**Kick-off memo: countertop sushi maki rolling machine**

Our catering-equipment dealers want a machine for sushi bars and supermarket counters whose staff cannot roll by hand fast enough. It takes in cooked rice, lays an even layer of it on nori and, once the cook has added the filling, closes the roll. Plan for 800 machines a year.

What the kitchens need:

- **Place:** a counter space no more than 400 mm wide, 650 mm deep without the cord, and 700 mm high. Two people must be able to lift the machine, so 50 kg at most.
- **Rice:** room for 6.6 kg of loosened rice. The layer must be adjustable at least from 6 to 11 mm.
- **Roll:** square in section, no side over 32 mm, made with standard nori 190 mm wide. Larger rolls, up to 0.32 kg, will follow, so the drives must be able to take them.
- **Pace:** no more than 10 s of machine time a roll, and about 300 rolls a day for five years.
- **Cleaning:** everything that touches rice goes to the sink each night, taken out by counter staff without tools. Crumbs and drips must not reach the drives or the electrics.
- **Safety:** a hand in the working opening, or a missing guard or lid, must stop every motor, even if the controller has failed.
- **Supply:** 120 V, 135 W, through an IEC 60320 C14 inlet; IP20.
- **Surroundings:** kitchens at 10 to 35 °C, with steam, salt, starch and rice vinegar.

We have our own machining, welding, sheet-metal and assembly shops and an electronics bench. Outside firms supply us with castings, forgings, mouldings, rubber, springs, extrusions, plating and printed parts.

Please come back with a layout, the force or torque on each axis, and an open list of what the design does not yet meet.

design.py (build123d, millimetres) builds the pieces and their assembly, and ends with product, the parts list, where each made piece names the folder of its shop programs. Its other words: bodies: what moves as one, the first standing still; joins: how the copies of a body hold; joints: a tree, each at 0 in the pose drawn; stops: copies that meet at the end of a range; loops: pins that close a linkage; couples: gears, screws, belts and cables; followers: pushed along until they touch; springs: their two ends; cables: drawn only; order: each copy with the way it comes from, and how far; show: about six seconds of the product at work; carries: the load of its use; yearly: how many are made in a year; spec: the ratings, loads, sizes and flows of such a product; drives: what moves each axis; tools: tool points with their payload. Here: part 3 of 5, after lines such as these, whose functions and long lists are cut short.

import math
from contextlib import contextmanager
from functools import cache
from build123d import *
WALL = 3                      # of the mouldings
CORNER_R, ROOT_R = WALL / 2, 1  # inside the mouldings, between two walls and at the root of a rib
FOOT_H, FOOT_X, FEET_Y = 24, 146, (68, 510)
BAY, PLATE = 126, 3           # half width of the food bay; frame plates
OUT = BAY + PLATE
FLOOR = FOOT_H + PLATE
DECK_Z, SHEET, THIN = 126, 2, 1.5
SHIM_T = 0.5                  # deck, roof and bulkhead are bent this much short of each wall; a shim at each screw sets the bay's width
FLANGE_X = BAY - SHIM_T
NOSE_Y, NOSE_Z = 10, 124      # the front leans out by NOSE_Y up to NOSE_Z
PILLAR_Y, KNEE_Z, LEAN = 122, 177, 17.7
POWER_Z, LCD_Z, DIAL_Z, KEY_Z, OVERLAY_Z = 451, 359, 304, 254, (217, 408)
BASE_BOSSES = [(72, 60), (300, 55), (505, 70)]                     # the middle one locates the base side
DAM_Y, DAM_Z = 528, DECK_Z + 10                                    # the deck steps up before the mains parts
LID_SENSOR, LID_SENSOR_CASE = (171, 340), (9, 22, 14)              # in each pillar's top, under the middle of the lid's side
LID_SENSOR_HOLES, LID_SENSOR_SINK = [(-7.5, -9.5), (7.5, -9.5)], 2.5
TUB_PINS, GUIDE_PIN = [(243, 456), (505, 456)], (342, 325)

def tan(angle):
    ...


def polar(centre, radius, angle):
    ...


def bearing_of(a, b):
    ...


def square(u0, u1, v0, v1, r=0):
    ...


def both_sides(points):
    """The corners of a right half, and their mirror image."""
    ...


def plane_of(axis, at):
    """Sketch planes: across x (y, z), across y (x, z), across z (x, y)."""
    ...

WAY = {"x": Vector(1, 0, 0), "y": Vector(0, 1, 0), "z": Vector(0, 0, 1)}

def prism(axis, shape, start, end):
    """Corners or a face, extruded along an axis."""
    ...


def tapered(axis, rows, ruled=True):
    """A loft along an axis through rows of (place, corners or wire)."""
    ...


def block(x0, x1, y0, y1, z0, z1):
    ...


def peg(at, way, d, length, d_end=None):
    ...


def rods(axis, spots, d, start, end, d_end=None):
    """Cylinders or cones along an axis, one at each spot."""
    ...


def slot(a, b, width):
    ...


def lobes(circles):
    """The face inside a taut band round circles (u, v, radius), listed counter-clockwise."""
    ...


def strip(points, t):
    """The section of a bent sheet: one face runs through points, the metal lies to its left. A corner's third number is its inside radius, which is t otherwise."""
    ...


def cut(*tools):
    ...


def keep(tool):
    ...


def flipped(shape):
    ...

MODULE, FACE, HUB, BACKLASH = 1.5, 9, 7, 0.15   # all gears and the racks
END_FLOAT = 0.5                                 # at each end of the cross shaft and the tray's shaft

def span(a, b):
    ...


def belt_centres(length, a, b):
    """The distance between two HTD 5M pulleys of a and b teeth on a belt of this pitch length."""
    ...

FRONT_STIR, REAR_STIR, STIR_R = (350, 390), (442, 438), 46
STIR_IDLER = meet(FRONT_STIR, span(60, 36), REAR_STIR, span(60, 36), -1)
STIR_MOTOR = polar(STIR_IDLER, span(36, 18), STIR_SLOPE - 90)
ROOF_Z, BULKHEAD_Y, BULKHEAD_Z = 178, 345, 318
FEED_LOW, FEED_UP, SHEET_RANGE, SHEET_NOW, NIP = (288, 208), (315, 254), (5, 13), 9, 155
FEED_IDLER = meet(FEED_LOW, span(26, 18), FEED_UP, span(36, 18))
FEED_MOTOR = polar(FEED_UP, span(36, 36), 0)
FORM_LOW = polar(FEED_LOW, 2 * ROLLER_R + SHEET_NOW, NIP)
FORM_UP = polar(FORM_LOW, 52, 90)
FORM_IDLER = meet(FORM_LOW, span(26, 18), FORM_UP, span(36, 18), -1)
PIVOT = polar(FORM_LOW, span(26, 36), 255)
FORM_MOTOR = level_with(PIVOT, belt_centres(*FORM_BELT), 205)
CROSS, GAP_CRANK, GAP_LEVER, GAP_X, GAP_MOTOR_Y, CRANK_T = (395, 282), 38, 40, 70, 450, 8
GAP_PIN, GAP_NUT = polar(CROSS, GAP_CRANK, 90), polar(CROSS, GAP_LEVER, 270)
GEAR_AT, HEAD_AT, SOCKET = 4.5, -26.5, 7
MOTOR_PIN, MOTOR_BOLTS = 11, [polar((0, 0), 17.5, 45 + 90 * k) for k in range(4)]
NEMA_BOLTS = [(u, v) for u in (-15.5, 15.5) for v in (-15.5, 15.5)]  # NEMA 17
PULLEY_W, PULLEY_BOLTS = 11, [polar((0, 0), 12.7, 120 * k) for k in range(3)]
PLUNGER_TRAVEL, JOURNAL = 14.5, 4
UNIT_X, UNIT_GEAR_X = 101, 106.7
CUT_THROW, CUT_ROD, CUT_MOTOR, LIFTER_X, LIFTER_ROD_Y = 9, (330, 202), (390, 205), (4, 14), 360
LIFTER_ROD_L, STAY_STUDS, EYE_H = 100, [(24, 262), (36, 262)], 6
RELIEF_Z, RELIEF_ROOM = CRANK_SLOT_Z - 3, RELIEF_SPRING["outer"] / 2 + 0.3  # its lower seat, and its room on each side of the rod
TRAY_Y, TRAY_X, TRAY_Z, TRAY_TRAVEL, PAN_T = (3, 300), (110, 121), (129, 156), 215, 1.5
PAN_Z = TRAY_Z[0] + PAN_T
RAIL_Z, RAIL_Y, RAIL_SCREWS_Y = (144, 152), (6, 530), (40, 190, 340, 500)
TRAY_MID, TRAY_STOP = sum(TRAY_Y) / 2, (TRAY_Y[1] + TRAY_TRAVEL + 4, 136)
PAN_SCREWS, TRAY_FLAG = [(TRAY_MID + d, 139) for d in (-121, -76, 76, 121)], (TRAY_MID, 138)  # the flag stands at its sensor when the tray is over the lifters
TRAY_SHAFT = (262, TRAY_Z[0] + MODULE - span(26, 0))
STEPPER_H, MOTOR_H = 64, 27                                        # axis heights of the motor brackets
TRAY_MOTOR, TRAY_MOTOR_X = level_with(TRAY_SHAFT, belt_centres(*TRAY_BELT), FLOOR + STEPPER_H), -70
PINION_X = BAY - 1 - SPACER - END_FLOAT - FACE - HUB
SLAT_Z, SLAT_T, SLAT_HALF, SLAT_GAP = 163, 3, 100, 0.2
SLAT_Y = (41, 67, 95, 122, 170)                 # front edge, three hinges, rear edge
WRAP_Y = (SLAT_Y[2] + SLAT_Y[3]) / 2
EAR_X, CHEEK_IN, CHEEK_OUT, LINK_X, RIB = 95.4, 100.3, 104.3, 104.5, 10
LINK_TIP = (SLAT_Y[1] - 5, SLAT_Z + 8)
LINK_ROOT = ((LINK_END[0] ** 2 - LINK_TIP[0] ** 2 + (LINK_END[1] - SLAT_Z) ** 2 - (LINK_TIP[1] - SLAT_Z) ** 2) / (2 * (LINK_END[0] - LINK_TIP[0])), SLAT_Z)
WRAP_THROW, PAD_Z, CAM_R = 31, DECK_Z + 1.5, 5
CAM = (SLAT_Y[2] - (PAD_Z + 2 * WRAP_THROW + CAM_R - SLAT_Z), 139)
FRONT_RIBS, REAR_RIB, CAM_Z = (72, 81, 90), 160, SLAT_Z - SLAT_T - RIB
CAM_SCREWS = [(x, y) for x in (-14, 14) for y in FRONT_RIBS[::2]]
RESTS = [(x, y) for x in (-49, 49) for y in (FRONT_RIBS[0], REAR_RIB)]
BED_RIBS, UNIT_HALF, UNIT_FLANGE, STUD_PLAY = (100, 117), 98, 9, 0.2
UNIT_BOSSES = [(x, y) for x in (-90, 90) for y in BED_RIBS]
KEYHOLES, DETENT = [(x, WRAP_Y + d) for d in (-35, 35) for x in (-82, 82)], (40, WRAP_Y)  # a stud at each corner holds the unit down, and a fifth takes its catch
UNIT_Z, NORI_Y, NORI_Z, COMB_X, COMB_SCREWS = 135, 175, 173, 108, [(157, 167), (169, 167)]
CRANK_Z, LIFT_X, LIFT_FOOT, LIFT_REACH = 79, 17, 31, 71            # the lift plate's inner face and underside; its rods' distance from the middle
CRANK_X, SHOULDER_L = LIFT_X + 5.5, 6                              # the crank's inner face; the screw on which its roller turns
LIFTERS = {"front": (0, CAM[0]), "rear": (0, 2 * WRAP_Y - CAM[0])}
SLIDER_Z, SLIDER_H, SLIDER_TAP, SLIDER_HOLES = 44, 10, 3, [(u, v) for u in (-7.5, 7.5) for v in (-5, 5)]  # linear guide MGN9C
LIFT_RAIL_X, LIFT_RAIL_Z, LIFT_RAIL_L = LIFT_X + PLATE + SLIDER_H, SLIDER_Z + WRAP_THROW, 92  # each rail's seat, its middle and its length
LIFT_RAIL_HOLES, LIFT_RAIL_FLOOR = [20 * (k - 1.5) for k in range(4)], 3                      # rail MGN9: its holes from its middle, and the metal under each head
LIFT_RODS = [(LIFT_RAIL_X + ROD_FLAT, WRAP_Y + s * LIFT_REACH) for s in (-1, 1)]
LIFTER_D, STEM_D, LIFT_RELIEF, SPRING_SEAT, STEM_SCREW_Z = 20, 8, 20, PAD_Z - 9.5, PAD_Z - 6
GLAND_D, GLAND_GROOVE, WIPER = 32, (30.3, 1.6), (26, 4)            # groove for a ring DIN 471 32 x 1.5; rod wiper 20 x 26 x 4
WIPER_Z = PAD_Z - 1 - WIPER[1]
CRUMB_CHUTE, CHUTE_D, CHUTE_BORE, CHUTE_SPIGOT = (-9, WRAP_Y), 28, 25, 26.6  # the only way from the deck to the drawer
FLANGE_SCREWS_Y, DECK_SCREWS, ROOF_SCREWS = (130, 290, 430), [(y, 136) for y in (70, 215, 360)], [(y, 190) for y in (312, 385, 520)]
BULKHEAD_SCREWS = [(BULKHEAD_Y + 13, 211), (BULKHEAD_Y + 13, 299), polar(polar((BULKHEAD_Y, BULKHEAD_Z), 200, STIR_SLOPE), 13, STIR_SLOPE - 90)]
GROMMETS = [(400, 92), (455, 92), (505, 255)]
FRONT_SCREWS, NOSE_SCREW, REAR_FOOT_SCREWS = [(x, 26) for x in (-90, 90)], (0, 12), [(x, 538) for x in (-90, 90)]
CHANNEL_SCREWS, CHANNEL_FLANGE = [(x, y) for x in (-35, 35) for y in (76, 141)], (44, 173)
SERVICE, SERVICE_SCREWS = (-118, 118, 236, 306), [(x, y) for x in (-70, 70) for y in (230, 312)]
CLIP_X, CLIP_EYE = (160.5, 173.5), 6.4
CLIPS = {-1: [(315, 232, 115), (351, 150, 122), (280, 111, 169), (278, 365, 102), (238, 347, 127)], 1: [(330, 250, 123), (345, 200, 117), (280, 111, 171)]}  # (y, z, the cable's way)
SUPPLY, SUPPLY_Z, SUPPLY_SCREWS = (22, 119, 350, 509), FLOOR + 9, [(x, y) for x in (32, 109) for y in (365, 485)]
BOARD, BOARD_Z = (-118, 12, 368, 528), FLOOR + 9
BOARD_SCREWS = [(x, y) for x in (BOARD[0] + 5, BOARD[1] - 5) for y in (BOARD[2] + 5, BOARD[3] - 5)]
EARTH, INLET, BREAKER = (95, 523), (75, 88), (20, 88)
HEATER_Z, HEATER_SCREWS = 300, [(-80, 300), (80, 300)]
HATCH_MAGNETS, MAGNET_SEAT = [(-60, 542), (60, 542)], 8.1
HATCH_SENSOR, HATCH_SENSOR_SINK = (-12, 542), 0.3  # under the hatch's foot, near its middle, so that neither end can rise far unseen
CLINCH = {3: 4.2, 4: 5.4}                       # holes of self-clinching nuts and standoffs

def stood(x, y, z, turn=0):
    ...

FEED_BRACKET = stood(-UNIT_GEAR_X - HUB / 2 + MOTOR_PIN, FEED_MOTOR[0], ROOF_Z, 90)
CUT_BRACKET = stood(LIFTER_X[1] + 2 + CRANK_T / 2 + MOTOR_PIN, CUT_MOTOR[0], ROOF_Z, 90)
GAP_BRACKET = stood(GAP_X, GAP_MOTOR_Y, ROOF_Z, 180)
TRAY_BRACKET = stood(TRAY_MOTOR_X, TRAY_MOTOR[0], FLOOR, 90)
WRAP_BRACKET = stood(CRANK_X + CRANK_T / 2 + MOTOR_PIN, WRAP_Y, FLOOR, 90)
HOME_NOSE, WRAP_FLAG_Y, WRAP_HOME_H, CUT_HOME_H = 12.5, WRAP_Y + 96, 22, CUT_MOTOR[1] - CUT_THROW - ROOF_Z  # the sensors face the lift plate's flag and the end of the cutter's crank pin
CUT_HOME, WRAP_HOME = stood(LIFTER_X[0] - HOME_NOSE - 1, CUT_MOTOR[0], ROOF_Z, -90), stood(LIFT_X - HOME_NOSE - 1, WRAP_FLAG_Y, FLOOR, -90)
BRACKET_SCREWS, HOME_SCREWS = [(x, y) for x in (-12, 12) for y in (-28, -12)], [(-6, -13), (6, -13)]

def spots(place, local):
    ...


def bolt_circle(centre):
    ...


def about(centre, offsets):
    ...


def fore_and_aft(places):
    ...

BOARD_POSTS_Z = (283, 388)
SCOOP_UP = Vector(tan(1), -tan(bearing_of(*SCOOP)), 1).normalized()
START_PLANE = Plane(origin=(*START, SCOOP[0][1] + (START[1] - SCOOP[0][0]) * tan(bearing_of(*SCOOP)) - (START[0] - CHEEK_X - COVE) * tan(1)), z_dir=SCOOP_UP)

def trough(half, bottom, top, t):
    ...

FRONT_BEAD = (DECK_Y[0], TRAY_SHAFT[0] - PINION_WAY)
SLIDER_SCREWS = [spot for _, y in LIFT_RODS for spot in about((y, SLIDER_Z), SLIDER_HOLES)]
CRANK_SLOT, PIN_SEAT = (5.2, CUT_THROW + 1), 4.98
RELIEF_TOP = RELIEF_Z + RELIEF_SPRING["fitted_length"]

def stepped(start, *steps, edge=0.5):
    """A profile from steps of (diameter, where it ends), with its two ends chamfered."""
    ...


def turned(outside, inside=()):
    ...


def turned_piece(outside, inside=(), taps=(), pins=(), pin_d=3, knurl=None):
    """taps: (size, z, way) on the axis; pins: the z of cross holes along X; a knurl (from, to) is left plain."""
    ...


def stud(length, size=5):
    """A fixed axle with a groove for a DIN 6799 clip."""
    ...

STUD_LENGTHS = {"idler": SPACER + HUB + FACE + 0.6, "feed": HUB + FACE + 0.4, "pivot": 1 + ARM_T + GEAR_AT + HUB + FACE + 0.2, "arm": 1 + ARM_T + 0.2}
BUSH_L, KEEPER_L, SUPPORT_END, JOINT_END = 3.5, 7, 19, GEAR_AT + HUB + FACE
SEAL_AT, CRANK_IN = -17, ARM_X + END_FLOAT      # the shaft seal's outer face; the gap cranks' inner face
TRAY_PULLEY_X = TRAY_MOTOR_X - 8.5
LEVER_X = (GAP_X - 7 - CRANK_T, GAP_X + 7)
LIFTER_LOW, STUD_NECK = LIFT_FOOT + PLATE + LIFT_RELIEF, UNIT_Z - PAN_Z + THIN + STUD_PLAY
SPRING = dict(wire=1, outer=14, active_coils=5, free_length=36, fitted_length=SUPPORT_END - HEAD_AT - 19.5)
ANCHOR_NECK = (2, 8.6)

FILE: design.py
@cache
def make_tray_pan():
    half, low, (y0, y1) = TRAY_X[0], TRAY_Z[0], (TRAY_Y[0] + 2, TRAY_Y[1] - 2)
    with BuildPart() as pan:
        add(prism("y", trough(half, low, 147, PAN_T), y0 + 3.4, y1 - 3.4) & prism("x", square(y0 + 3.4, y1 - 3.4, low - 9, 147, 6), -BAY, BAY))
        add(prism("x", strip([(y0, 144), (y0, low), (y1, low), (y1, 165)], PAN_T), 3.4 - half, half - 3.4))
        add(prism("y", square(0.3 - half, half - 0.3, low + 2 * PAN_T, 144, 1), y0, y0 + PAN_T))
        keep(prism("y", square(-half - 1, half + 1, low - 1, 147), y0 - 1, y1 - 2).fuse(prism("y", square(3.4 - half, half - 3.4, low - 9, 165, 6), y1 - 3, y1 + 1)))
        cut(prism("y", square(-15, 15, low - 9, 135, 1), y0 - 1, y0 + 7))
        cut([prism("z", square(-12.5, 12.5, y - 21.5, y + 21.5, 1.5), low, PAN_Z) for _, y in LIFTERS.values()])
        cut(rods("x", PAN_SCREWS, 3.2, -half, half), rods("z", [*KEYHOLES, DETENT], 3.4, low, PAN_Z))
    return pan.part


# ---------------------------------------------------------------- wrapping unit
def ears(outline, x0, x1):
    """A slat's two end plates, drafted both ways from the slat's face."""
    up, down = 14 * tan(0.6), 36 * tan(0.6)
    lens = [(x0, SLAT_Z), (x0 + down, SLAT_Z - 36), (x1 - 2.7, SLAT_Z - 36), (x1 - 1.3, SLAT_Z - 29), (x1 - 1.1, SLAT_Z - 12), (x1 - 0.06, SLAT_Z - 5), (x1, SLAT_Z), (x1 - up, SLAT_Z + 14), (x0 + up, SLAT_Z + 14)]
    ear = prism("x", outline, x0 - 1, x1 + 1) & prism("y", lens, 0, 200)
    return [ear, flipped(ear)]


def slat(k, ribs, half=SLAT_HALF, reach=93):
    """The plate between two neighbouring places of SLAT_Y, with ribs under it."""
    low = SLAT_Z - SLAT_T
    return [block(-half, half, SLAT_Y[k] + SLAT_GAP, SLAT_Y[k + 1] - SLAT_GAP, low, SLAT_Z)] + [tapered("z", [(low - RIB, square(-reach, reach, y - 0.9, y + 0.9)), (low + 1, square(-reach - 1, reach + 1, y - 1.1, y + 1.1))]) for y in ribs]


def rib_roots(piece):
    """The edges along which ribs and bosses meet the underside of a slat."""
    underside = piece.faces().filter_by(Plane.XY).filter_by_position(Axis.Z, SLAT_Z - SLAT_T - 0.1, SLAT_Z - SLAT_T + 0.1)
    rim = underside.sort_by(SortBy.AREA)[-1].outer_wire().edges()
    return [edge for edge in underside.edges() if edge not in rim]


def hinge_notches(*places):
    return [block(s * (EAR_X - 0.3), s * CHEEK_IN, y - 4.5, y + 4.5, SLAT_Z - 9, SLAT_Z + 9) for y in places for s in (1, -1)]


def pin_holes(places, d, x0, x1):
    return rods("x", places, d, x0, x1) + rods("x", places, d, -x0, -x1)


def screw_bosses(places, low):
    return rods("z", places, 5.8, low, SLAT_Z - 1, 6.4), rods("z", places, 2.4, low, SLAT_Z - 2, 2.0)


def cam_seat(places):
    """The bosses over a cam bracket, with a cross rib through each pair, and their pilot holes."""
    bosses, pilots = screw_bosses(places, CAM_Z)
    ys = sorted(y for _, y in places)
    return bosses + [tapered("z", [(z, square(x - w, x + w, ys[0], ys[-1])) for z, w in ((CAM_Z, 0.9), (SLAT_Z - 2, 1.1))]) for x in sorted({x for x, _ in places})], pilots


HINGES = [(y, SLAT_Z) for y in SLAT_Y[1:4]]
PRESS_3, RUN_3, PRESS_4, RUN_4 = 2.95, 3.1, 3.93, 4.1


@cache
def make_top_slat():
    with BuildPart() as piece:
        add(slat(0, (46, 53.5, 61), CHEEK_IN + 1))
        fillet(rib_roots(piece), ROOT_R)
        cut([block(s * CHEEK_IN, s * BAY, 0, 49, 0, 200) for s in (1, -1)], hinge_notches(SLAT_Y[1]))
        add(ears(lobes([(*HINGES[0], 4), (*LINK_TIP, 4.4), (49, SLAT_Z, 3.2)]), CHEEK_IN, CHEEK_OUT))
        cut(pin_holes(HINGES[:1], RUN_3, CHEEK_IN, LINK_X), pin_holes([LINK_TIP], PRESS_4, CHEEK_IN, LINK_X))
    return piece.part


@cache
def make_front_slat():
    bosses, pilots = cam_seat(CAM_SCREWS)
    with BuildPart() as piece:
        add(slat(1, FRONT_RIBS, SLAT_HALF - 1) + bosses)
        fillet(rib_roots(piece), ROOT_R)
        add(ears(slot(*HINGES[:2], 8), EAR_X, SLAT_HALF))
        cut(pilots, pin_holes(HINGES[:2], PRESS_3, EAR_X, CHEEK_IN))
    return piece.part


@cache
def make_bed_slat():
    bosses, pilots = screw_bosses(UNIT_BOSSES, UNIT_Z + THIN)
    with BuildPart() as piece:
        add(slat(2, BED_RIBS, CHEEK_IN + 1, UNIT_BOSSES[-1][0]) + bosses)
        fillet(rib_roots(piece), ROOT_R)
        cut(hinge_notches(*SLAT_Y[2:4]))
        add(ears(lobes([(*LINK_ROOT, 4.5), (LINK_ROOT[0], PAN_Z + 2, 2), (SLAT_Y[3], PAN_Z + 2, 2), (*HINGES[2], 4.5)]), CHEEK_IN, CHEEK_OUT))
        cut(pilots, pin_holes(HINGES[1:], RUN_3, CHEEK_IN, LINK_X), pin_holes([LINK_ROOT], PRESS_4, CHEEK_IN, LINK_X))
        cut(rods("z", [(s * GUIDE_PEG_X, WRAP_Y + d) for s in (1, -1) for _, d in GUIDE_PEGS], GUIDE_PEG_D + 0.1, SLAT_Z - SLAT_T, SLAT_Z))
    return piece.part


@cache
def make_rear_slat():
    bosses, pilots = cam_seat(fore_and_aft(CAM_SCREWS)[len(CAM_SCREWS):])
    with BuildPart() as piece:
        add(slat(3, [*(2 * WRAP_Y - y for y in FRONT_RIBS), REAR_RIB], SLAT_HALF - 1) + bosses)
        fillet(rib_roots(piece), ROOT_R)
        add(ears(lobes([(*HINGES[2], 4), (142, SLAT_Z, 3.2)]), EAR_X, SLAT_HALF))
        cut(pilots, pin_holes(HINGES[2:], PRESS_3, EAR_X, CHEEK_IN))
    return piece.part


GUIDE_PEG_X, GUIDE_PEG_D, GUIDE_PEGS = 97.6, 2.8, [(0, -4), (0, 4)]


def sheet_guide(staked):
    """It stands in line with the slats' ears, 190.8 from its fellow, for standard nori 190 wide. Its two pegs are staked over under the bed slat."""
    head_d, head_h, inner, outer = 4.8, 1.25, EAR_X - GUIDE_PEG_X, CHEEK_IN - 0.2 - GUIDE_PEG_X
    with BuildPart() as guide:
        add(tapered("z", [(z, square(inner + lead, outer - z / 45, z / 9 - 8, 8 - z / 9, 1)) for z, lead in ((0, 0), (2.5, 0.05), (4.5, 1))]))
        add(rods("z", GUIDE_PEGS, GUIDE_PEG_D, -SLAT_T - (0 if staked else head_h * (head_d / GUIDE_PEG_D) ** 2), 0))
        if staked:
            add(rods("z", GUIDE_PEGS, head_d, -SLAT_T - head_h, -SLAT_T))
        cut(prism("x", both_sides([(1.3, 2), (1.5, 5)]), -9, 9))
    return guide.part


@cache
def make_sheet_guide():
    return sheet_guide(True)


@cache
def make_cam_bracket():
    """It lies on all three ribs; the notch lets the lifter's pad pass."""
    (y, z), bend, front, back = CAM, CAM_Z - 2 * THIN, FRONT_RIBS[0] - 4, FRONT_RIBS[-1] + 4
    with BuildPart() as piece:
        add(prism("y", strip([(22, bend - 2), (22, CAM_Z), (-22, CAM_Z), (-22, bend - 2)], THIN), front, back))
        add([prism("x", [(back, bend), (y - 6, bend, 5), (y - 6, z - 5.5, 5), (y + 8, z - 5.5, 4), (back, bend - 7, 3)], s * 20.5, s * 22) for s in (1, -1)])
        cut(rods("x", [(y + 9, z + 1), (y + 17, z + 2)], 3, -22, 22), rods("z", CAM_SCREWS, 3.2, bend, CAM_Z), rods("x", [CAM], PIN_SEAT, -22, 22), prism("z", square(-10.3, 10.3, front - 9, FRONT_RIBS[1] + 2, 1.5), bend, CAM_Z))
    return piece.part

@cache
def make_wrapping_plate():
    """The bed slat is screwed to it beside its two flanges, which carry the lifters' push to the studs."""
    through, front, rear, beam_end, edge = (UNIT_Z, UNIT_Z + THIN), 65, NORI_Y - 2 * THIN, 149, UNIT_HALF - 5
    with BuildPart() as plate:
        half = [(24, 88, 3), (24, front, 2), (edge, front), (edge, rear), (24, rear), (24, 2 * WRAP_Y - 88, 3)]
        add(prism("z", both_sides(half), *through))
        add(prism("y", trough(UNIT_HALF, UNIT_Z, UNIT_Z + UNIT_FLANGE, THIN), front, beam_end).cut(block(1 - edge, edge - 1, 0, 200, *through)))
        for s in (1, -1):
            add(prism("x", strip([(NORI_Y - 9, UNIT_Z), (NORI_Y, UNIT_Z), (NORI_Y, NORI_Z)], THIN), s * 36, s * 64) & prism("y", square(s * 50 - 14, s * 50 + 14, UNIT_Z - 9, NORI_Z, 4), 0, 200))
        add(prism("y", strip([(60, UNIT_Z), (COMB_X, UNIT_Z), (COMB_X, 172)], THIN), beam_end + 3, rear))
        cut(rods("z", RESTS, CLINCH[3], *through), rods("z", UNIT_BOSSES, 3.2, *through), rods("x", COMB_SCREWS, 3.4, COMB_X - THIN, COMB_X))
        cut([prism("z", slot((x, y), (x + 5, y), 5 if y == WRAP_Y else 5.4), *through) for x, y in [*KEYHOLES, DETENT]])
        x, y = DETENT  # one wall of this keyhole is a spring tongue, whose tooth clicks in behind the stud
        cut([prism("z", slot((x - 33, y + v), (x + end, y + v), THIN), *through) for v, end in ((1.75, 0), (5.25, 4))], block(x + 3.25, x + 4.75, y, y + 5.25, *through))
        add(prism("z", [(x + 0.6, y + 3), (x + 0.6, y + 2.5), (x + 1.5, y + 1.95), (x + 2.6, y + 2.5), (x + 2.6, y + 3)], *through))
        cut(rods("z", [(x + 5, y) for x, y in [*KEYHOLES, DETENT]], 8.2, *through))
    return plate.part


@cache
def make_code_comb():
    through = (COMB_X, COMB_X + SHEET)
    with BuildPart() as comb:
        add(prism("x", square(90, 179, 161, 174, 2), *through))
        cut([prism("x", square(y, y + 5, 164, 171), *through) for y in range(95, 150, 8)], rods("x", COMB_SCREWS, 3.4, *through))
    return comb.part


# ---------------------------------------------------------------- control panel and boards
SLOPE_COS = math.cos(math.radians(LEAN))
OVERLAY_T, BOARD_T, BOARD_POST = 0.3, 1.6, 9


def up_pillar(z, origin=DIAL_Z):
    return (z - origin) / SLOPE_COS


@cache
def make_overlay():
    with BuildPart() as film:
        add(prism("z", square(-18, 18, *(up_pillar(z) for z in OVERLAY_Z), 4), 0, OVERLAY_T))
        cut(prism("z", square(-14.5, 14.5, up_pillar(LCD_Z) - 11.5, up_pillar(LCD_Z) + 11.5, 1.5), 0, OVERLAY_T), rods("z", [(0, 0)], 9, 0, OVERLAY_T), rods("z", [(0, up_pillar(KEY_Z))], 6, 0, OVERLAY_T))
    return film.part


PANEL_PLUGS = {"supply key": (0, -32), "main": (0, 77)}  # on its back; the main one lies above the forming gears
PANEL_BOARD = (-15, 15, up_pillar(BOARD_POSTS_Z[0]) - 18, up_pillar(BOARD_POSTS_Z[1]) + 16)


@cache
def make_panel_board():
    with BuildPart() as board:
        add(prism("z", square(*PANEL_BOARD), 0, BOARD_T))
        cut(rods("z", [(0, up_pillar(z)) for z in BOARD_POSTS_Z], 3.2, 0, BOARD_T), rods("z", [(0.25, -5.6), (0.25, 5.6)], 2.6, 0, BOARD_T))
    return board.part


@cache
def make_main_board():
    with BuildPart() as board:
        add(prism("z", square(*BOARD), 0, BOARD_T))
        cut(rods("z", BOARD_SCREWS, 3.2, 0, BOARD_T))
    return board.part


# ---------------------------------------------------------------- bought parts
def hexagon(flats):
    return [polar((0, 0), flats / math.sqrt(3), 60 * k) for k in range(6)]


def ring(bore, outside, low, high):
    return turned(stepped(low, (outside, high), edge=0), stepped(low, (bore, high), edge=0))


@cache
def make_screw(standard, d, length):
    tip = [(d * 0.77, -length), (d, 0.12 * d - length)]
    head = {"ISO7380": [(d, 0), (1.9 * d, 0), (1.9 * d, 0.08 * d), (1.6 * d, 0.3 * d), (0.8 * d, 0.55 * d)], "ISO4762": [(d, 0), (1.5 * d + 1, 0), (1.5 * d + 1, 0.9 * d), (1.4 * d + 0.8, d)],
            "ISO10642": [(d, -0.62 * d), (2.24 * d, 0)], "ISO4026": [(d, 0)], "TAPPING": [(d, 0), (5.5, 0), (5.5, 1.4), (3.6, 2.4)]}[standard]
    with BuildPart() as screw:
        add(turned(([(0.6, -length), (d, 2.3 - length)] if standard == "TAPPING" else tip) + head))
        cut(prism("z", hexagon(0.55 * d), head[-1][1] - 0.4 * d, head[-1][1]))
    return screw.part


@cache
def make_nut(d, flats, height):
    with BuildPart() as nut:
        add(prism("z", hexagon(flats), 0, height))
        cut(rods("z", [(0, 0)], d, 0, height))
    return nut.part


@cache
def make_lock_nut(d, flats, body, height):
    with BuildPart() as nut:
        add(make_nut(d, flats, body))
        add(ring(d, 0.9 * flats, body, height))
    return nut.part


@cache
def make_clinch_nut(d, outside, height):
    return turned(stepped(-0.9, (CLINCH[d], 0), (outside, height), edge=0), stepped(-0.9, (d, height), edge=0))


@cache
def make_cable_clip():
    """An eye on a post, with an M3 stud; the cables run along Y."""
    low, high = (x - OUT for x in CLIP_X)
    with BuildPart() as clip:
        add(turned(stepped(-PLATE, (3, 0), (6, low - 1), edge=0)))
        add(prism("y", square(-CLIP_EYE / 2 - 1.2, CLIP_EYE / 2 + 1.2, low - 1.2, high + 1.2, 3), -2, 2))
        cut(prism("y", square(-CLIP_EYE / 2, CLIP_EYE / 2, low, high, 1.8), -2, 2))
    return clip.part


@cache
def make_ring(bore, outside, height, start=0):
    return ring(bore, outside, start, start + height)


@cache
def make_pin(d, length):
    return turned(stepped(0, (d, length), edge=min(0.1 * d, 0.2 if length < d else 0.4)))


@cache
def make_clip(groove, outside, thickness):
    with BuildPart() as clip:
        add(ring(groove, outside, 0, thickness))
        cut(block(0, outside, -0.3 * groove, 0.3 * groove, 0, thickness))
    return clip.part


@cache
def make_retaining_ring():
    with BuildPart() as clip:
        add(ring(GLAND_GROOVE[0], 37.5, 0, 1.5))
        cut(block(0, GLAND_D, -1.5, 1.5, 0, 1.5))
    return clip.part


@cache
def make_slotted_shim():
    with BuildPart() as shim:
        add(prism("z", square(-5, 5, -5, 5, 1), 0, SHIM_T))
        cut(prism("z", slot((-9, 0), (0, 0), 4.3), 0, SHIM_T))
    return shim.part


@cache
def make_shoulder_screw():
    with BuildPart() as screw:
        add(turned(stepped(-CRANK_T, (5, 0), (5.96, SHOULDER_L), (10, SHOULDER_L + 4.5), edge=0.4)))
        cut(prism("z", hexagon(3), SHOULDER_L + 2, SHOULDER_L + 4.5))
    return screw.part


@cache
def make_spring_anchor():
    with BuildPart() as post:
        add(turned(stepped(-8, (3, ANCHOR_NECK[1]), (5.5, ANCHOR_NECK[1] + 1.4), edge=0.3)))
        add(prism("z", hexagon(5.5), 0, ANCHOR_NECK[0]))
    return post.part


def rail_section(play=0):
    """MGN9, with a groove for the balls in each side."""
    return both_sides([(4.5 + play, 0), (4.5 + play, 3.5 + play), (3.5 + play, 3.5 + play), (3.5 + play, 5.5 - play), (4.5 + play, 5.5 - play), (4.5 + play, 6.5 + play)])


@cache
def make_lift_rail():
    """MGN9: it lies along Z, on its seat at Y = 0."""
    holes = [(0, z) for z in LIFT_RAIL_HOLES]
    with BuildPart() as rail:
        add(prism("z", rail_section(), -LIFT_RAIL_L / 2, LIFT_RAIL_L / 2))
        cut(rods("y", holes, 3.5, 0, LIFT_RAIL_FLOOR), rods("y", holes, 6, LIFT_RAIL_FLOOR, SLIDER_H))
    return rail.part


@cache
def make_linear_bearing():
    """MGN9C: it rides over its rail's seat at Y = 0, with its mounting face toward +Y."""
    half = 28.9 / 2
    with BuildPart() as case:
        add(block(-10, 10, 2, SLIDER_H, -half, half))
        cut(prism("z", rail_section(0.02), -half, half), rods("y", SLIDER_HOLES, 3, SLIDER_H - SLIDER_TAP, SLIDER_H))
    return case.part


@cache
def make_foot():
    return turned([(28, 0), (31, 2), (35, FOOT_H)], stepped(0, (13, FOOT_H - 8), (6.4, FOOT_H), edge=0))


@cache
def make_gearmotor(length, stepper):
    """A 42 mm planetary gearhead with its motor; the face lies at z = 0."""
    with BuildPart() as case:
        add(turned(stepped(-45, (42, 0), (25, 2), edge=0.4)))
        add(prism("z", square(-21, 21, -21, 21, 5), -length, -45) if stepper else turned(stepped(-length, (30, 10 - length), (38, -45), edge=1)))
        cut(rods("z", MOTOR_BOLTS, 4, -9, 0), rods("z", [(0, 0)], 10.1, -14, 2))
    return case.part


@cache
def make_motor_shaft(length):
    return turned_piece(stepped(-13.9, (10, length)), pins=[MOTOR_PIN])


@cache
def make_stepper(shaft):
    with BuildPart() as case:  # NEMA 17
        add(prism("z", square(-21, 21, -21, 21, 5), -48, 0))
        add(rods("z", [(0, 0)], 22, 0, 2))
        cut(rods("z", NEMA_BOLTS, 3, -5.5, 0), rods("z", [(0, 0)], shaft + 0.1, -30, 2))
    return case.part


@cache
def make_stepper_shaft():
    with BuildPart() as shaft:
        add(turned(stepped(-29.9, (5, 24), edge=0.3)))
        cut(block(2, 3, -3, 3, 4, 24))
    return shaft.part


GAP_SCREW_L = 80


@cache
def make_gap_screw():
    return turned(stepped(-29.9, (8, GAP_SCREW_L)))


def pulley_d(teeth):
    return 5 * teeth / math.pi - 1.14  # HTD 5M, over the teeth


@cache
def make_pulley(teeth, bore, hub):
    d, z = pulley_d(teeth), HUB if hub else 0
    with BuildPart() as pulley:
        add(turned(stepped(0, *[(hub, HUB)] * bool(hub), (d + 5, z + 0.7), (d, z + PULLEY_W - 0.7), (d + 5, z + PULLEY_W), edge=0), stepped(0, (bore, z + PULLEY_W), edge=0)))
        cut(peg((0 if bore == 5 else -30, 0, HUB / 2), (1, 0, 0), 3, 60) if hub else rods("z", PULLEY_BOLTS, 3, 0, PULLEY_W))
    return pulley.part


@cache
def make_belt(length, big, small):
    ends = [(0, 0, pulley_d(big) / 2), (belt_centres(length, big, small), 0, pulley_d(small) / 2)]
    with BuildPart() as belt:
        add(prism("z", lobes([(u, v, r + 1.7) for u, v, r in ends]), -4.5, 4.5))
        cut(prism("z", lobes(ends), -4.5, 4.5))
    return belt.part


@cache
def make_sensor():
    return turned(stepped(0, (8, 26), (6, 29), edge=0.4))


@cache
def make_lid_sensor():
    """It looks along Z; its screws' heads sink into the +X side."""
    w, length, height = LID_SENSOR_CASE
    with BuildPart() as case:
        add(block(-w / 2, w / 2, -length / 2, length / 2, -height, 0))
        cut(rods("x", LID_SENSOR_HOLES, 3.2, -w / 2, w / 2), rods("x", LID_SENSOR_HOLES, 5.9, w / 2 - LID_SENSOR_SINK, w / 2))
    return case.part


@cache
def make_guard_receiver():
    with BuildPart() as case:
        add(prism("z", square(-8, 8, -6, 6, 1), -8, 0))
        add(prism("z", slot((-3, 0), (3, 0), 8.9), 0, 2.4))
    return case.part


@cache
def make_grommet():
    return turned(stepped(-1.5, (26, 0), (22, PLATE), (26, PLATE + 1.5), edge=0.4), stepped(-1.5, (18, PLATE + 1.5), edge=0))


@cache
def make_power_supply():
    with BuildPart() as case:
        add(block(*SUPPLY, SUPPLY_Z, SUPPLY_Z + 30))
        cut(block(SUPPLY[0] + 8, SUPPLY[1] - 8, SUPPLY[3] - 14, SUPPLY[3], SUPPLY_Z + 16, SUPPLY_Z + 30), rods("z", SUPPLY_SCREWS, 3, SUPPLY_Z, SUPPLY_Z + 5))
    return case.part


@cache
def make_heater():
    with BuildPart() as plate:
        add(prism("z", square(-86, 86, -11, 11, 2), 0, 3))
        add(prism("z", square(-70, 70, -10, 10, 2), 3, 6) + prism("z", square(40, 60, -7, 7, 2), 6, 12))
        cut(rods("z", [(x, 0) for x, _ in HEATER_SCREWS], 3.4, 0, 3))
    return plate.part


@cache
def make_panel_unit(half, screws, depth, socket):
    """An inlet or a breaker behind a flange with two screws."""
    with BuildPart() as unit:
        add(prism("z", square(-screws - 4, screws + 4, -18, 18, 3), 0, 2))
        add(prism("z", square(-half, half, -15.8, 15.8, 1.5), -depth, 0))
        cut(rods("z", [(-screws, 0), (screws, 0)], 3.4, 0, 2))
        if socket:  # IEC 60320 C14 over its fuse drawer
            cut(prism("z", both_sides([(12, -3), (12, 9), (7.5, 13.5)]), -15, 2), prism("z", square(-11, 11, -13, -6), 1.4, 2))
            add([block(x - 1, x + 1, y - 2, y + 2, -15, -3) for x, y in ((-7, 3), (7, 3), (0, 7))])
        else:
            add(prism("x", [(-11, 2), (11, 2), (11, 3.6), (0, 2.4), (-11, 2.4)], -6, 6))
    return unit.part


@cache
def make_start_switch():
    return turned(stepped(-38, (19, -14), (22, 0), (27, 5)), stepped(-6, (12.1, 5), edge=0))


@cache
def make_start_button():
    return turned([(12, -3), (12, 8), (30, 8), (31, 9), (30.4, 19.4), (29, 20.6), (24, 20.6), (22.5, 20), (10, 19.6)])


@cache
def make_power_key():
    return turned([(13, -22), (13, -10), (16, -10), (16, 0), (23, 0), (23, 1), (21, 2.2), (15, 2.2), (15, 1.6), (13.5, 1.6), (13.5, 2.6)])


@cache
def make_display():
    with BuildPart() as glass:
        add(prism("z", square(-14.8, 14.8, -12.5, 12.5, 2.2), 0, BOARD_POST + WALL))
    return glass.part


@cache
def make_encoder():
    with BuildPart() as case:
        add(block(-6, 6, -6.5, 6.5, 0, 6.5))
        add(rods("z", [(0, 0)], 7, 6.5, 12))
        cut(rods("z", [(0, 0)], 6.05, 2, 12))
    return case.part


@cache
def make_encoder_shaft():
    return turned(stepped(2.05, (6, BOARD_POST + WALL + 11)))


# ---------------------------------------------------------------- where each copy goes, in the order of assembly
PLACES, BODIES, JOINS, JOINTS, STOPS, SPRINGS, SCREWS, STEPS = {}, {"frame": []}, [], [], [], [], {}, [[]]
X, Y, Z, HERE, SIDES = WAY["x"], WAY["y"], WAY["z"], Location(), {"left": -1, "right": 1}


def facing(axis, spot, at, way=1, spin=0):
    """A place on a sketch plane, its Z along or against the axis, its X turned by spin."""
    plane = plane_of(axis, at)
    u, v = polar((0, 0), 1, spin)
    return Plane(origin=plane.from_local_coords((*spot, 0)), x_dir=plane.x_dir * u + plane.y_dir * v, z_dir=WAY[axis] * way).location


def up(place, distance):
    return Plane(place).z_dir * distance


def along(place, z):
    return place * Pos(0, 0, z)


def turned_about(y):
    return Pos(0, 2 * y, 0) * Rot(0, 0, 180)


def numbers(vector):
    return [round(v, 4) for v in vector]


def step(copies, moves, **more):
    way = {"path": [numbers(move) for move in moves]} if len(moves) > 1 else {"from": numbers(moves[0].normalized()), "travel": round(moves[0].length, 2)} if moves else {}
    STEPS[-1].append({"put": copies, **way, **more})


def copy(name, places, body="frame"):
    copies = []
    for place in places if isinstance(places, list) else [places]:
        PLACES.setdefault(name, []).append(place)
        copies.append(f"{name}-{len(PLACES[name])}")
    BODIES.setdefault(body, []).extend(copies)
    return copies


def join(kind, copies, *others):
    JOINS.extend([one, other, kind] for one in ([copies] if isinstance(copies, str) else copies) for other in others)


def fit(name, places, *moves, body="frame", pressed=(), glued=(), **more):
    """Copies go in along moves, which are given from their place outward; the first one's name comes back."""
    copies = copy(name, places, body)
    step(copies, moves, **more)
    join("press", copies, *pressed)
    join("glue", copies, *glued)
    return copies[0]


@contextmanager
def built_aside(name, *moves, **more):
    STEPS.append([])
    yield
    steps = STEPS.pop()
    STEPS[-1].append({"group": name, "steps": steps})
    step(["@" + name], moves, **more)


HEADS = {"Button": "ISO7380", "Cap": "ISO4762", "Countersunk": "ISO10642", "Set": "ISO4026", "Tapping": "TAPPING"}


def drive_in(d, length, places, body="frame", head="Button", way_out=(), **more):
    size = f"{'' if head == 'Tapping' else 'M'}{d}x{length}"
    SCREWS[f"{head} screw {size}"] = f"{HEADS[head]} {size}"
    return fit(f"{head} screw {size}", places, up(places[0], length + 2), *way_out, body=body, **more)


def screws(d, length, axis, places, at, way, body="frame", head="Button", way_out=()):
    return drive_in(d, length, [facing(axis, spot, at, way) for spot in places], body, head, way_out)


def nuts(name, axis, places, at, way, body="frame"):
    return fit(name, [facing(axis, spot, at, way) for spot in places], WAY[axis] * 9 * way, body=body)


def clinch(name, sheet, places, travel, body="frame"):
    fit(name, places, up(places[0], travel), body=body, pressed=[sheet])


def hinge(name, at, axis=X, on="frame", **more):
    JOINTS.append({"name": name, "type": "hinge", "on": on, "moves": name, "at": numbers(at), "axis": numbers(axis), **more})


def slide(name, at, axis, ends, on="frame", **more):
    JOINTS.append({"name": name, "type": "slide", "on": on, "moves": name, "at": numbers(at), "axis": numbers(axis), "range": ends, **more})


def unit(fixed, moving, place, body, *moves, spin=None, on="frame"):
    """The two parts of a bought unit."""
    copies = copy(fixed, place, on) + copy(moving, spin or place, body)
    step(copies, moves)
    return copies


def cross_pin(hub, body, *through, z=HUB / 2):
    place = along(hub, z) * Rot(0, 90, 0) * Pos(0, 0, -10)
    fit("Spring pin 3x20", place, up(place, 21), body=body, pressed=through)


def keyed(name, place, body, shaft, travel=20):
    """A gear or pulley, pinned to its shaft."""
    wheel = fit(name, place, up(place, travel), body=body)
    cross_pin(place, body, wheel, shaft)
    return wheel


def keyed_arm(name, place, body, shaft):
    arm = fit(name, place, up(place, 12), body=body)
    cross_pin(place * Rot(0, 0, 90), body, arm, shaft, z=CRANK_T / 2)
    return arm


def circlip(place, holder, body="frame"):
    clip = fit("Circlip 8", place, Plane(place).x_dir * -12, body=body)
    join("snap", clip, holder)
    return clip


def bearing(housing, place, move, on, body):
    outer, inner = unit("Bearing outer ring", "Bearing inner ring", place, body, move, on=on)
    join("press", outer, housing)
    return inner


def belt(name, place, toward):
    return fit(name, place * Pos(0, 0, HUB + PULLEY_W / 2) * Rot(0, 0, toward), in_place="wound")


def on_bracket(name, place, height, motor, shaft, body, spin=0):
    """A motor on its bracket; the place of its shaft comes back."""
    fit(name, place)
    face, nema = place * Pos(0, 0, height) * Rot(-90, 0, 0), motor.endswith("stepper")
    parts = unit(motor, shaft, face, body, up(face, -GAP_SCREW_L - 5), spin=face * Rot(0, 0, spin))
    drive_in(*((3, 6) if nema else (4, 8)), [face * Pos(u, v, PLATE) for u, v in (NEMA_BOLTS if nema else MOTOR_BOLTS)])
    return face * Rot(0, 0, spin), parts[1]


def sensor(name, face, lock_nuts, *way_out):
    """An M8 barrel sensor that looks against its Z, and lock nuts at (distance from its face, way in)."""
    fit(name, face, up(face, 32), *way_out)
    for z, way in lock_nuts:
        fit("Sensor nut", along(face, z), up(face, 27 * way), *way_out)


def home_sensor(name, place, height):
    with built_aside(f"{name.lower()} home sensor", Z * 40):
        fit(f"{name} sensor bracket", place)
        sensor("Proximity sensor", place * Pos(0, HOME_NOSE, height) * Rot(90, 0, 0), [(HOME_NOSE - PLATE - 4, -1)])


def shims(places, s):
    """Each is picked to fill its gap with the walls held to their width, and slips over its screw before that is tightened."""
    fit("Slotted shim", [facing("x", spot, s * FLANGE_X, s, 90) for spot in places], Z * 14)


def grommets(places, side):
    s = SIDES[side]
    join("snap", copy("Grommet", [facing("x", spot, s * BAY, s) for spot in places]), f"{side.capitalize()} side plate-1")
    step(BODIES["frame"][-len(places):], [X * 8 * s])


def meshing(centre, phase, teeth, other, other_teeth):
    """The angle of a tooth of the other wheel."""
    line = bearing_of(centre, other)
    return (line + 180 + ((line - phase) * teeth / 360 + 0.5) * 360 / other_teeth) % (360 / other_teeth)


# Screws in metal go in with a food-grade thread locker, except where a lock nut holds them and in the covers that a service takes off.
# base plate, side plates and the tray's drive
fit("Base plate", HERE)
RACK_PHASE = (90 + 180 / 26 + math.degrees((TRAY_SHAFT[0] - TRAY_MID) / span(26, 0))) % (360 / 26)
for side, s in SIDES.items():
    plate = f"{side.capitalize()} side plate"
    with built_aside(f"{side} wall", X * 40 * s):
        fit(plate, HERE)
        fit("Bush", facing("x", TRAY_SHAFT, s * BAY, s), X * -8 * s, pressed=[plate + "-1"])
        fit("Bush", facing("x", CROSS, s * OUT, -s), X * 8 * s, pressed=[plate + "-1"])
        grommets(GROMMETS[:2], side)
        fit("Cable clip", [facing("x", (y, z), s * OUT, s, way - 90) for y, z, way in CLIPS[s]], X * 6 * s)
    screws(5, 12, "z", [(s * FOOT_X, y) for y in FLANGE_SCREWS_Y], FOOT_H, -1)
    nuts("Nut M5", "z", [(s * FOOT_X, y) for y in FLANGE_SCREWS_Y], FLOOR + PLATE, 1)
    if side == "left":
        with built_aside("tray shaft", X * 12, Z * 400):
            fit("Tray shaft", facing("x", TRAY_SHAFT, 0, 1, RACK_PHASE), body="tray shaft")
            TRAY_PULLEY = keyed("Pulley 12", facing("x", TRAY_SHAFT, TRAY_PULLEY_X + HUB / 2, -1, RACK_PHASE), "tray shaft", "Tray shaft-1", 60)
            for way in (-1, 1):
                PINION = keyed("Gear 26", facing("x", TRAY_SHAFT, way * PINION_X, way, RACK_PHASE), "tray shaft", "Tray shaft-1", 30)
                fit("Spacer", facing("x", TRAY_SHAFT, way * (BAY - 1 - END_FLOAT / 2), -way), X * 12 * way, body="tray shaft")
fit("Foot", [Pos(s * FOOT_X, y, 0) for s in (1, -1) for y in FEET_Y], Z * -10)
screws(6, 20, "z", [(s * FOOT_X, y) for s in (1, -1) for y in FEET_Y], FOOT_H - 8, -1, head="Cap")
nuts("Nut M6", "z", [(s * FOOT_X, y) for s in (1, -1) for y in FEET_Y], FLOOR + PLATE, 1)
with built_aside("tray motor", Z * 460):
    face, shaft = on_bracket("Stepper bracket", TRAY_BRACKET, STEPPER_H, "Tray stepper", "Tray stepper shaft", "tray motor")
    fit("Stepper pulley 12", along(face, TRAY_MOTOR_X - TRAY_PULLEY_X - HUB / 2), X * -22, body="tray motor")
    drive_in(3, 5, [along(face, TRAY_MOTOR_X - TRAY_PULLEY_X) * Rot(0, 90, 0) * Pos(0, 0, 7)], "tray motor", "Set")
screws(3, 6, "z", spots(TRAY_BRACKET, BRACKET_SCREWS), FOOT_H, -1)
belt("Tray belt", facing("x", TRAY_SHAFT, TRAY_PULLEY_X + HUB / 2, -1, bearing_of(TRAY_SHAFT, TRAY_MOTOR)), 0)
hinge("tray shaft", (0, *TRAY_SHAFT))
hinge("tray motor", (TRAY_MOTOR_X, *TRAY_MOTOR))

# wrapping drive
ENDS, CRANK_PIN = {"front": HERE, "rear": turned_about(WRAP_Y)}, (WRAP_Y, CRANK_Z - WRAP_THROW)
with built_aside("wrapping motor", Z * 460):
    face, shaft = on_bracket("Wrap motor bracket", WRAP_BRACKET, CRANK_Z - FLOOR, "Wrapping gearmotor", "Wrapping gearmotor shaft", "wrapping")
    keyed_arm("Wrap crank", along(face, MOTOR_PIN - CRANK_T / 2) * Rot(0, 0, 90), "wrapping", shaft)
screws(3, 6, "z", spots(WRAP_BRACKET, BRACKET_SCREWS), FOOT_H, -1)
for end, (x, y) in zip(ENDS, LIFT_RODS):
    with built_aside(f"{end} lift guide", Z * 20):
        fit("Lift rod", Pos(x, y, FLOOR))
        _, slider = unit("Lift rail", "Linear bearing", stood(LIFT_RAIL_X, y, LIFT_RAIL_Z, 90), "lift", X * -10, spin=stood(LIFT_RAIL_X, y, SLIDER_Z, 90))
        lowest, *others = [facing("x", (y, LIFT_RAIL_Z + z), LIFT_RAIL_X - LIFT_RAIL_FLOOR, -1) for z in LIFT_RAIL_HOLES]
        drive_in(3, 8, others, head="Cap")
        drive_in(3, 8, [lowest], head="Cap", aside={slider: [0, 0, WRAP_THROW]})  # the block is slid up its rail to free this hole
screws(4, 8, "z", LIFT_RODS, FOOT_H, -1)
slide("lift", (LIFT_RAIL_X, LIFT_RODS[0][1], SLIDER_Z), Z, [0, 2 * WRAP_THROW])
with built_aside("lift", Z * 110):
    plate = fit("Lift plate", HERE, body="lift")
    for end, spot in LIFTERS.items():
        lifter = f"{end} lifter"
        spring = fit("Lift spring", Pos(*spot, LIFT_FOOT + PLATE), Z * 10, body=lifter)
        with built_aside(lifter, Z * 95):
            ram = fit("Wrap lifter", Pos(*spot, 0), body=lifter)
            fit("Lifter stem", Pos(*spot, LIFT_FOOT), Z * -70, body=lifter)
            screws(4, 10, "z", [spot], STEM_SCREW_Z, 1, lifter)
            fit("Magnet 10x3", Pos(*spot, PAD_Z - 3.1), Z * 6, body=lifter, glued=[ram])
        washer = fit("Large washer M4", Pos(*spot, LIFT_FOOT - 1), Z * -6, body=lifter)
        screws(4, 8, "z", [spot], LIFT_FOOT - 1, -1, lifter)
        slide(lifter, (*spot, LIFTER_LOW), Z, [-LIFT_RELIEF, 0], "lift", after={"wrapping": 180})
        STOPS.extend({"joint": lifter, "at": at, "between": [one, plate]} for at, one in ((-LIFT_RELIEF, ram), (0, washer)))
        SPRINGS.append({"copy": spring, "from": ["lift", [*spot, LIFT_FOOT + PLATE]], "to": [lifter, [*spot, SPRING_SEAT]]})
fit("Washer M3", [facing("x", spot, LIFT_X, -1) for spot in SLIDER_SCREWS], X * -6, body="lift")
screws(3, 6, "x", SLIDER_SCREWS, LIFT_X - 0.5, -1, "lift")  # the wide holes let the blocks line up with their rails, and the rods turn to face the plate
fit("Eccentric pin", facing("x", CRANK_PIN, CRANK_X, -1), X * -10, body="wrapping")
fit("Shoulder screw", facing("x", CRANK_PIN, CRANK_X, -1), X * -16, body="wrapping")
home_sensor("Lift", WRAP_HOME, WRAP_HOME_H)
screws(3, 6, "z", spots(WRAP_HOME, HOME_SCREWS), FOOT_H, -1)
hinge("wrapping", (CRANK_X, WRAP_Y, CRANK_Z))

# electrics under the deck, and the base's panels; supply and board stand clear of the floor, are screwed from below, and leave by the inlet panel's opening
fit("Supply spacer", [Pos(x, y, FLOOR) for x, y in SUPPLY_SCREWS], Z * 10)
fit("Power supply", HERE, Z * 100)
screws(3, 16, "z", SUPPLY_SCREWS, FOOT_H, -1)
with built_aside("main board", Y * 200):
    fit("Main board", Pos(0, 0, BOARD_Z))
    fit("Board spacer", [Pos(x, y, FLOOR) for x, y in BOARD_SCREWS], Z * -5)
    screws(3, 6, "z", BOARD_SCREWS, BOARD_Z + BOARD_T, 1)
screws(3, 6, "z", BOARD_SCREWS, FOOT_H, -1)
screws(4, 10, "z", [EARTH], FOOT_H, -1)
for name, z in (("Toothed washer", 0), ("Earth terminal", 0.5), ("Nut M4", 1.3)):
    fit(name, Pos(*EARTH, FLOOR + z), Z * 10)


def panel(name, bosses, s):
    fit(name, HERE)
    fit("Insert M4", [facing("x", spot, s * OUT, -s) for spot in bosses], X * -8 * s, pressed=[name + "-1"])


for side, s in SIDES.items():
    with built_aside(f"{side} base side", X * 60 * s):
        panel(f"{side.capitalize()} base side", BASE_BOSSES, s)
        if side == "right":
            unit("Start switch", "Start button", START_PLANE.location, "start button", SCOOP_UP * 42)
            fit("Start switch nut", along(START_PLANE.location, -WALL - 3.2), SCOOP_UP * -36)
    screws(4, 8, "x", BASE_BOSSES, s * BAY, -s)
slide("start button", START_PLANE.origin, -SCOOP_UP, [0, 3])
with built_aside("front plate", Y * -40):
    fit("Front plate", HERE)
    clinch("Clinch nut M3", "Front plate-1", [facing("z", NOSE_SCREW, NOSE_Z - THIN, -1)], 4)
screws(3, 5, "z", FRONT_SCREWS, FOOT_H - THIN, -1)
fit("Drawer channel", HERE, Z * -10)
screws(3, 5, "z", CHANNEL_SCREWS, FOOT_H - THIN, -1)
fit("Service cover", HERE, Z * -10)
screws(3, 5, "z", SERVICE_SCREWS, FOOT_H - THIN, -1)
with built_aside("deck", Z * 380):
    fit("Deck", HERE)
    fit("Magnet 8x2", [Pos(x, y, DAM_Z - SHEET) for x, y in HATCH_MAGNETS], Z * 5, glued=["Deck-1"])
    sensor("Proximity sensor", facing("z", HATCH_SENSOR, DAM_Z - HATCH_SENSOR_SINK, -1), [(SHEET - HATCH_SENSOR_SINK, 1)])
    for spot in LIFTERS.values():  # the glands are bedded in silicone; a worn wiper is changed from above
        gland = fit("Lifter gland", Pos(*spot, 0), Z * 18)
        join("snap", fit("Retaining ring", stood(*spot, DECK_Z - SHEET - GLAND_GROOVE[1], 180), Z * -14), gland)
        fit("Rod wiper", Pos(*spot, WIPER_Z), Z * 8, pressed=[gland])
screws(3, 6, "z", [NOSE_SCREW], DECK_Z, 1)
screws(4, 8, "z", LIFT_RODS, DECK_Z, 1)
fit("Crumb chute", Pos(*CRUMB_CHUTE, FLOOR), Z * 105, glued=["Deck-1", "Base plate-1"])  # sealed in with silicone
for side, s in SIDES.items():
    screws(3, 6, "x", DECK_SCREWS, s * (FLANGE_X - SHEET), -s)
    fit("Wall pin", facing("x", TRAY_STOP, s * (FLANGE_X - SHEET), -s), X * -10 * s)
    screws(4, 12, "x", [TRAY_STOP], s * OUT, s)
    shims([*DECK_SCREWS, TRAY_STOP], s)
    fit(f"{side.capitalize()} deck seal", HERE, glued=["Deck-1"], in_place="poured")
    fit("Front deck seal", HERE if s > 0 else turned_about(sum(FRONT_BEAD) / 2), glued=["Deck-1"], in_place="poured")
    fit("Window rim", HERE if s > 0 else turned_about(TRAY_SHAFT[0]), glued=["Deck-1"], in_place="poured")
    fit("Tray rail", HERE if s > 0 else Pos(0, 0, sum(RAIL_Z)) * Rot(0, 180, 0), X * -10 * s)
    screws(3, 12, "x", [(y, sum(RAIL_Z) / 2) for y in RAIL_SCREWS_Y], s * (BAY - 8), -s, head="Countersunk")

# roof of the tray's tunnel, with the feeding, cutting and gap motors
FEED_PHASE = {"motor": 0, "upper": meshing(FEED_MOTOR, 0, 36, FEED_UP, 36)}
FEED_PHASE["idler"] = meshing(FEED_UP, FEED_PHASE["upper"], 36, FEED_IDLER, 18)
FEED_PHASE["lower"] = meshing(FEED_IDLER, FEED_PHASE["idler"], 18, FEED_LOW, 26)
UNDER_ROOF, LIFTER_ROD = ROOF_Z - SHEET, (sum(LIFTER_X) / 2, LIFTER_ROD_Y)
with built_aside("roof", Z * 320):
    fit("Roof", HERE)
    for s in SIDES.values():
        clinch("Clinch nut M4", "Roof-1", [facing("x", spot, s * (FLANGE_X - SHEET), -s) for spot in ROOF_SCREWS], 5)
    with built_aside("cutter motor", Z * 40):
        face, shaft = on_bracket("Motor bracket", CUT_BRACKET, MOTOR_H, "Cutter gearmotor", "Cutter gearmotor shaft", "cutting")
        CUT_CRANK = keyed_arm("Cutter crank", along(face, MOTOR_PIN - CRANK_T / 2) * Rot(0, 0, 90), "cutting", shaft)
    fit("Lifter rod", Pos(*LIFTER_ROD, ROOF_Z), Z * 20)
    screws(3, 8, "z", [LIFTER_ROD], UNDER_ROOF, -1)
    with built_aside("cutter lifter", Z * 100):
        fit("Cutter lifter", HERE, body="cutter lifter")
        fit("Cutter fork", HERE, Y * -20, body="cutter fork")
        fit("Relief spring", Pos(*LIFTER_ROD, RELIEF_Z), X * -12, body="cutter lifter")
    fit("Lifter stay", HERE, Z * 10)
    screws(3, 8, "z", [LIFTER_ROD], ROOF_Z + LIFTER_ROD_L + SHEET, 1)
    fit("Dowel 5x20", facing("x", polar(CUT_MOTOR, CUT_THROW, 270), LIFTER_X[0]), X * -25, body="cutting", pressed=[CUT_CRANK])
    home_sensor("Cutter", CUT_HOME, CUT_HOME_H)
    screws(3, 5, "z", spots(CUT_HOME, HOME_SCREWS), UNDER_ROOF, -1)
    with built_aside("feeding motor", Z * 40):
        face, shaft = on_bracket("Feed motor bracket", FEED_BRACKET, FEED_MOTOR[1] - ROOF_Z, "Geared stepper motor", "Geared stepper shaft", "feeding motor")
        FEED_PINION = keyed("Gear 36", along(face, MOTOR_PIN - HUB / 2), "feeding motor", shaft)
    with built_aside("gap motor", Z * 40):
        on_bracket("Stepper bracket", GAP_BRACKET, STEPPER_H, "Gap stepper", "Gap screw", "gap motor")
        fit("Gap nut", facing("x", GAP_NUT, GAP_X), Y * -40, body="gap")
    screws(3, 5, "z", [p for b in (FEED_BRACKET, CUT_BRACKET, GAP_BRACKET) for p in spots(b, BRACKET_SCREWS)], UNDER_ROOF, -1)
for side, s in SIDES.items():
    screws(4, 8, "x", ROOF_SCREWS, s * OUT, s)
    shims(ROOF_SCREWS, s)
    grommets(GROMMETS[2:], side)  # only now, since deck and roof have passed this place
levers = [facing("x", CROSS, x, 1, 270) for x in LEVER_X]
fit("Gap lever", levers, Z * 40, body="cross shaft")
fit("Cross shaft", facing("x", CROSS, 0), X * 280, body="cross shaft")
for k, place in enumerate(levers):
    cross_pin(place * Rot(0, 0, 90), "cross shaft", f"Gap lever-{k + 1}", "Cross shaft-1", z=CRANK_T / 2)
hinge("cutting", (LIFTER_X[1], *CUT_MOTOR))
slide("cutter lifter", (*LIFTER_ROD, CUT_ROD[1]), Z, [0, 2 * CUT_THROW])
slide("cutter fork", (*LIFTER_ROD, CUT_ROD[1]), Z, [-2 * CUT_THROW, 0], "cutter lifter", after={"cutting": 180})
STOPS.extend({"joint": "cutter fork", "at": at, "between": ["Cutter fork-1", "Cutter lifter-1"]} for at in (-2 * CUT_THROW, 0))
SPRINGS.append({"copy": "Relief spring-1", "from": ["cutter lifter", [*LIFTER_ROD, RELIEF_Z]], "to": ["cutter fork", [*LIFTER_ROD, RELIEF_TOP]]})

hinge("feeding motor", (-UNIT_GEAR_X, *FEED_MOTOR))
hinge("gap motor", (GAP_X, *GAP_NUT), Y)

# forming and stirring motors on the left wall, and the bulkhead
STIR_PHASE = {"front": 0, "idler": meshing(FRONT_STIR, 0, 60, STIR_IDLER, 36)}
STIR_PHASE["rear"], STIR_PHASE["motor"] = (meshing(STIR_IDLER, STIR_PHASE["idler"], 36, centre, teeth) for centre, teeth in ((REAR_STIR, 60), (STIR_MOTOR, 18)))
FORM_FACE = facing("x", FORM_MOTOR, 6 - BAY, -1)
fit("Motor spacer", FORM_FACE, X * 10, Z * 20)
shaft = unit("Geared stepper motor", "Geared stepper shaft", FORM_FACE, "forming motor", X * 26, Z * 320)[1]
screws(4, 16, "x", about(FORM_MOTOR, MOTOR_BOLTS), -OUT, -1)
FORM_PINION = keyed("Pulley 16", along(FORM_FACE, MOTOR_PIN - HUB / 2), "forming motor", shaft)
stir_face = facing("x", STIR_MOTOR, -BAY, -1, STIR_PHASE["motor"])
shaft = unit("Gearmotor", "Gearmotor shaft", facing("x", STIR_MOTOR, -BAY, -1), "stirring motor", X * 26, Z * 200, spin=stir_face)[1]
screws(4, 8, "x", about(STIR_MOTOR, MOTOR_BOLTS), -OUT, -1)
STIR_PINION = keyed("Stirring pinion", along(stir_face, MOTOR_PIN - HUB / 2), "stirring motor", shaft)
with built_aside("bulkhead", Y * -25, Z * 320):
    fit("Bulkhead", HERE)
    for s in SIDES.values():
        clinch("Clinch nut M4", "Bulkhead-1", [facing("x", spot, s * (FLANGE_X - SHEET), -s) for spot in BULKHEAD_SCREWS], 5)
    clinch("Stud M3x10", "Bulkhead-1", [facing("y", spot, BULKHEAD_Y) for spot in HEATER_SCREWS + STAY_STUDS], -12)
    fit("Heater", facing("y", (0, HEATER_Z), BULKHEAD_Y + SHEET), Y * 10)
    nuts("Lock nut M3", "y", HEATER_SCREWS, BULKHEAD_Y + SHEET + 3, 1)
nuts("Lock nut M3", "y", STAY_STUDS, BULKHEAD_Y + 2 * SHEET, 1)
for side, s in SIDES.items():
    screws(4, 8, "x", BULKHEAD_SCREWS, s * OUT, s)
    shims(BULKHEAD_SCREWS, s)
    fit(f"{side.capitalize()} bulkhead seal", HERE, glued=["Bulkhead-1"], in_place="poured")
    fit("Guide boss", facing("x", GUIDE_PIN, s * BAY, -s), X * -10 * s, Y * -40, Z * 180)
    screws(4, 10, "x", [GUIDE_PIN], s * OUT, s)
hinge("forming motor", FORM_FACE.position)
hinge("stirring motor", stir_face.position)


def driving_end(body, centre, plate, teeth, phase, on):
    """A cartridge on the left, with its joint and its gear."""
    seat, turning = facing("x", centre, -plate, -1, 180), facing("x", centre, -plate, -1, phase)
    with built_aside(f"{body} cartridge", X * -32):
        housing = fit("Cartridge", seat, body=on)
        inner = bearing(housing, along(seat, -12), X * 12, on, body)
        fit("Shaft seal", along(seat, SEAL_AT), X * 6, body=on, pressed=[housing])
        joint = fit("Driving joint", turning, X * 40, body=body, pressed=[inner])  # a tube through the empty seat backs the inner ring
        join("press", bearing(housing, along(seat, -2), X * -26, on, body), joint)  # one sleeve presses both rings, with the joint's head on the anvil
    screws(3, 8, "x", bolt_circle(centre), -plate - 4, -1, on)
    fit("Shim", along(seat, 4), X * -20, body=body)
    hinge(body, (-plate, *centre), on=on)
    return keyed(f"Gear {teeth}", along(turning, GEAR_AT), body, joint), joint


def supporting_end(name, centre, plate, plunger, on):
    """A sprung cup on the right; the copies that give way come back."""
    seat, body = facing("x", centre, plate), f"{name} support"
    with built_aside(body, X * 32):
        housing = fit("Support housing", seat, body=on)
        spring = fit("Plunger spring", along(seat, SUPPORT_END - SPRING["fitted_length"]), X * -32, body=on)
        cup = fit(plunger, seat, X * -38, body=body)
        clip = circlip(along(seat, 22), cup, body)
    screws(3, 8, "x", bolt_circle(centre), plate + 4, 1, on)
    slide(body, seat.position, X, [0, PLUNGER_TRAVEL], on)
    STOPS.extend({"joint": body, "at": at, "between": [one, housing]} for at, one in ((0, clip), (PLUNGER_TRAVEL, cup)))
    SPRINGS.append({"copy": spring, "from": [on, [plate + SUPPORT_END, *centre]], "to": [body, [plate + SUPPORT_END - SPRING["fitted_length"], *centre]]})
    return {one: [PLUNGER_TRAVEL, 0, 0] for one in (cup, clip)}


def idler(body, centre, plate, name, phase, stud, on):
    seat = facing("x", centre, -plate, -1, phase)
    fit("Spacer", along(seat, 0.2), X * -25, body=on)
    wheel = fit(name, along(seat, GEAR_AT), X * -22, body=body)
    circlip(along(seat, STUD_LENGTHS["idler"]), stud, on)
    hinge(body, seat.position, on=on)
    return wheel


# stirrers' drive
STIRRERS, GEARS, SOCKETS, GIVE = {"front": ("stirring", FRONT_STIR), "rear": ("rear stirrer", REAR_STIR)}, {}, {}, {}
for key, (body, centre) in STIRRERS.items():
    GEARS[body], SOCKETS[body] = driving_end(body, centre, OUT, 60, STIR_PHASE[key], "frame")
    GIVE[body] = supporting_end(f"{key} stirrer", centre, OUT, "Support plunger", "frame")
stud = fit("Idler stud", facing("x", STIR_IDLER, -OUT, -1), X * -10)
screws(5, 10, "x", [STIR_IDLER], -BAY, 1)
GEARS["stirring idler"] = idler("stirring idler", STIR_IDLER, OUT, "Stirring idler", STIR_PHASE["idler"], stud, "frame")

# swing arms with the forming rollers' drive, and the links that set the gap
FORM_PHASE = {"lower": 0, "idler": meshing(FORM_LOW, 0, 26, FORM_IDLER, 18), "pivot": meshing(FORM_LOW, 0, 26, PIVOT, 36)}
FORM_PHASE["upper"] = meshing(FORM_IDLER, FORM_PHASE["idler"], 18, FORM_UP, 36)
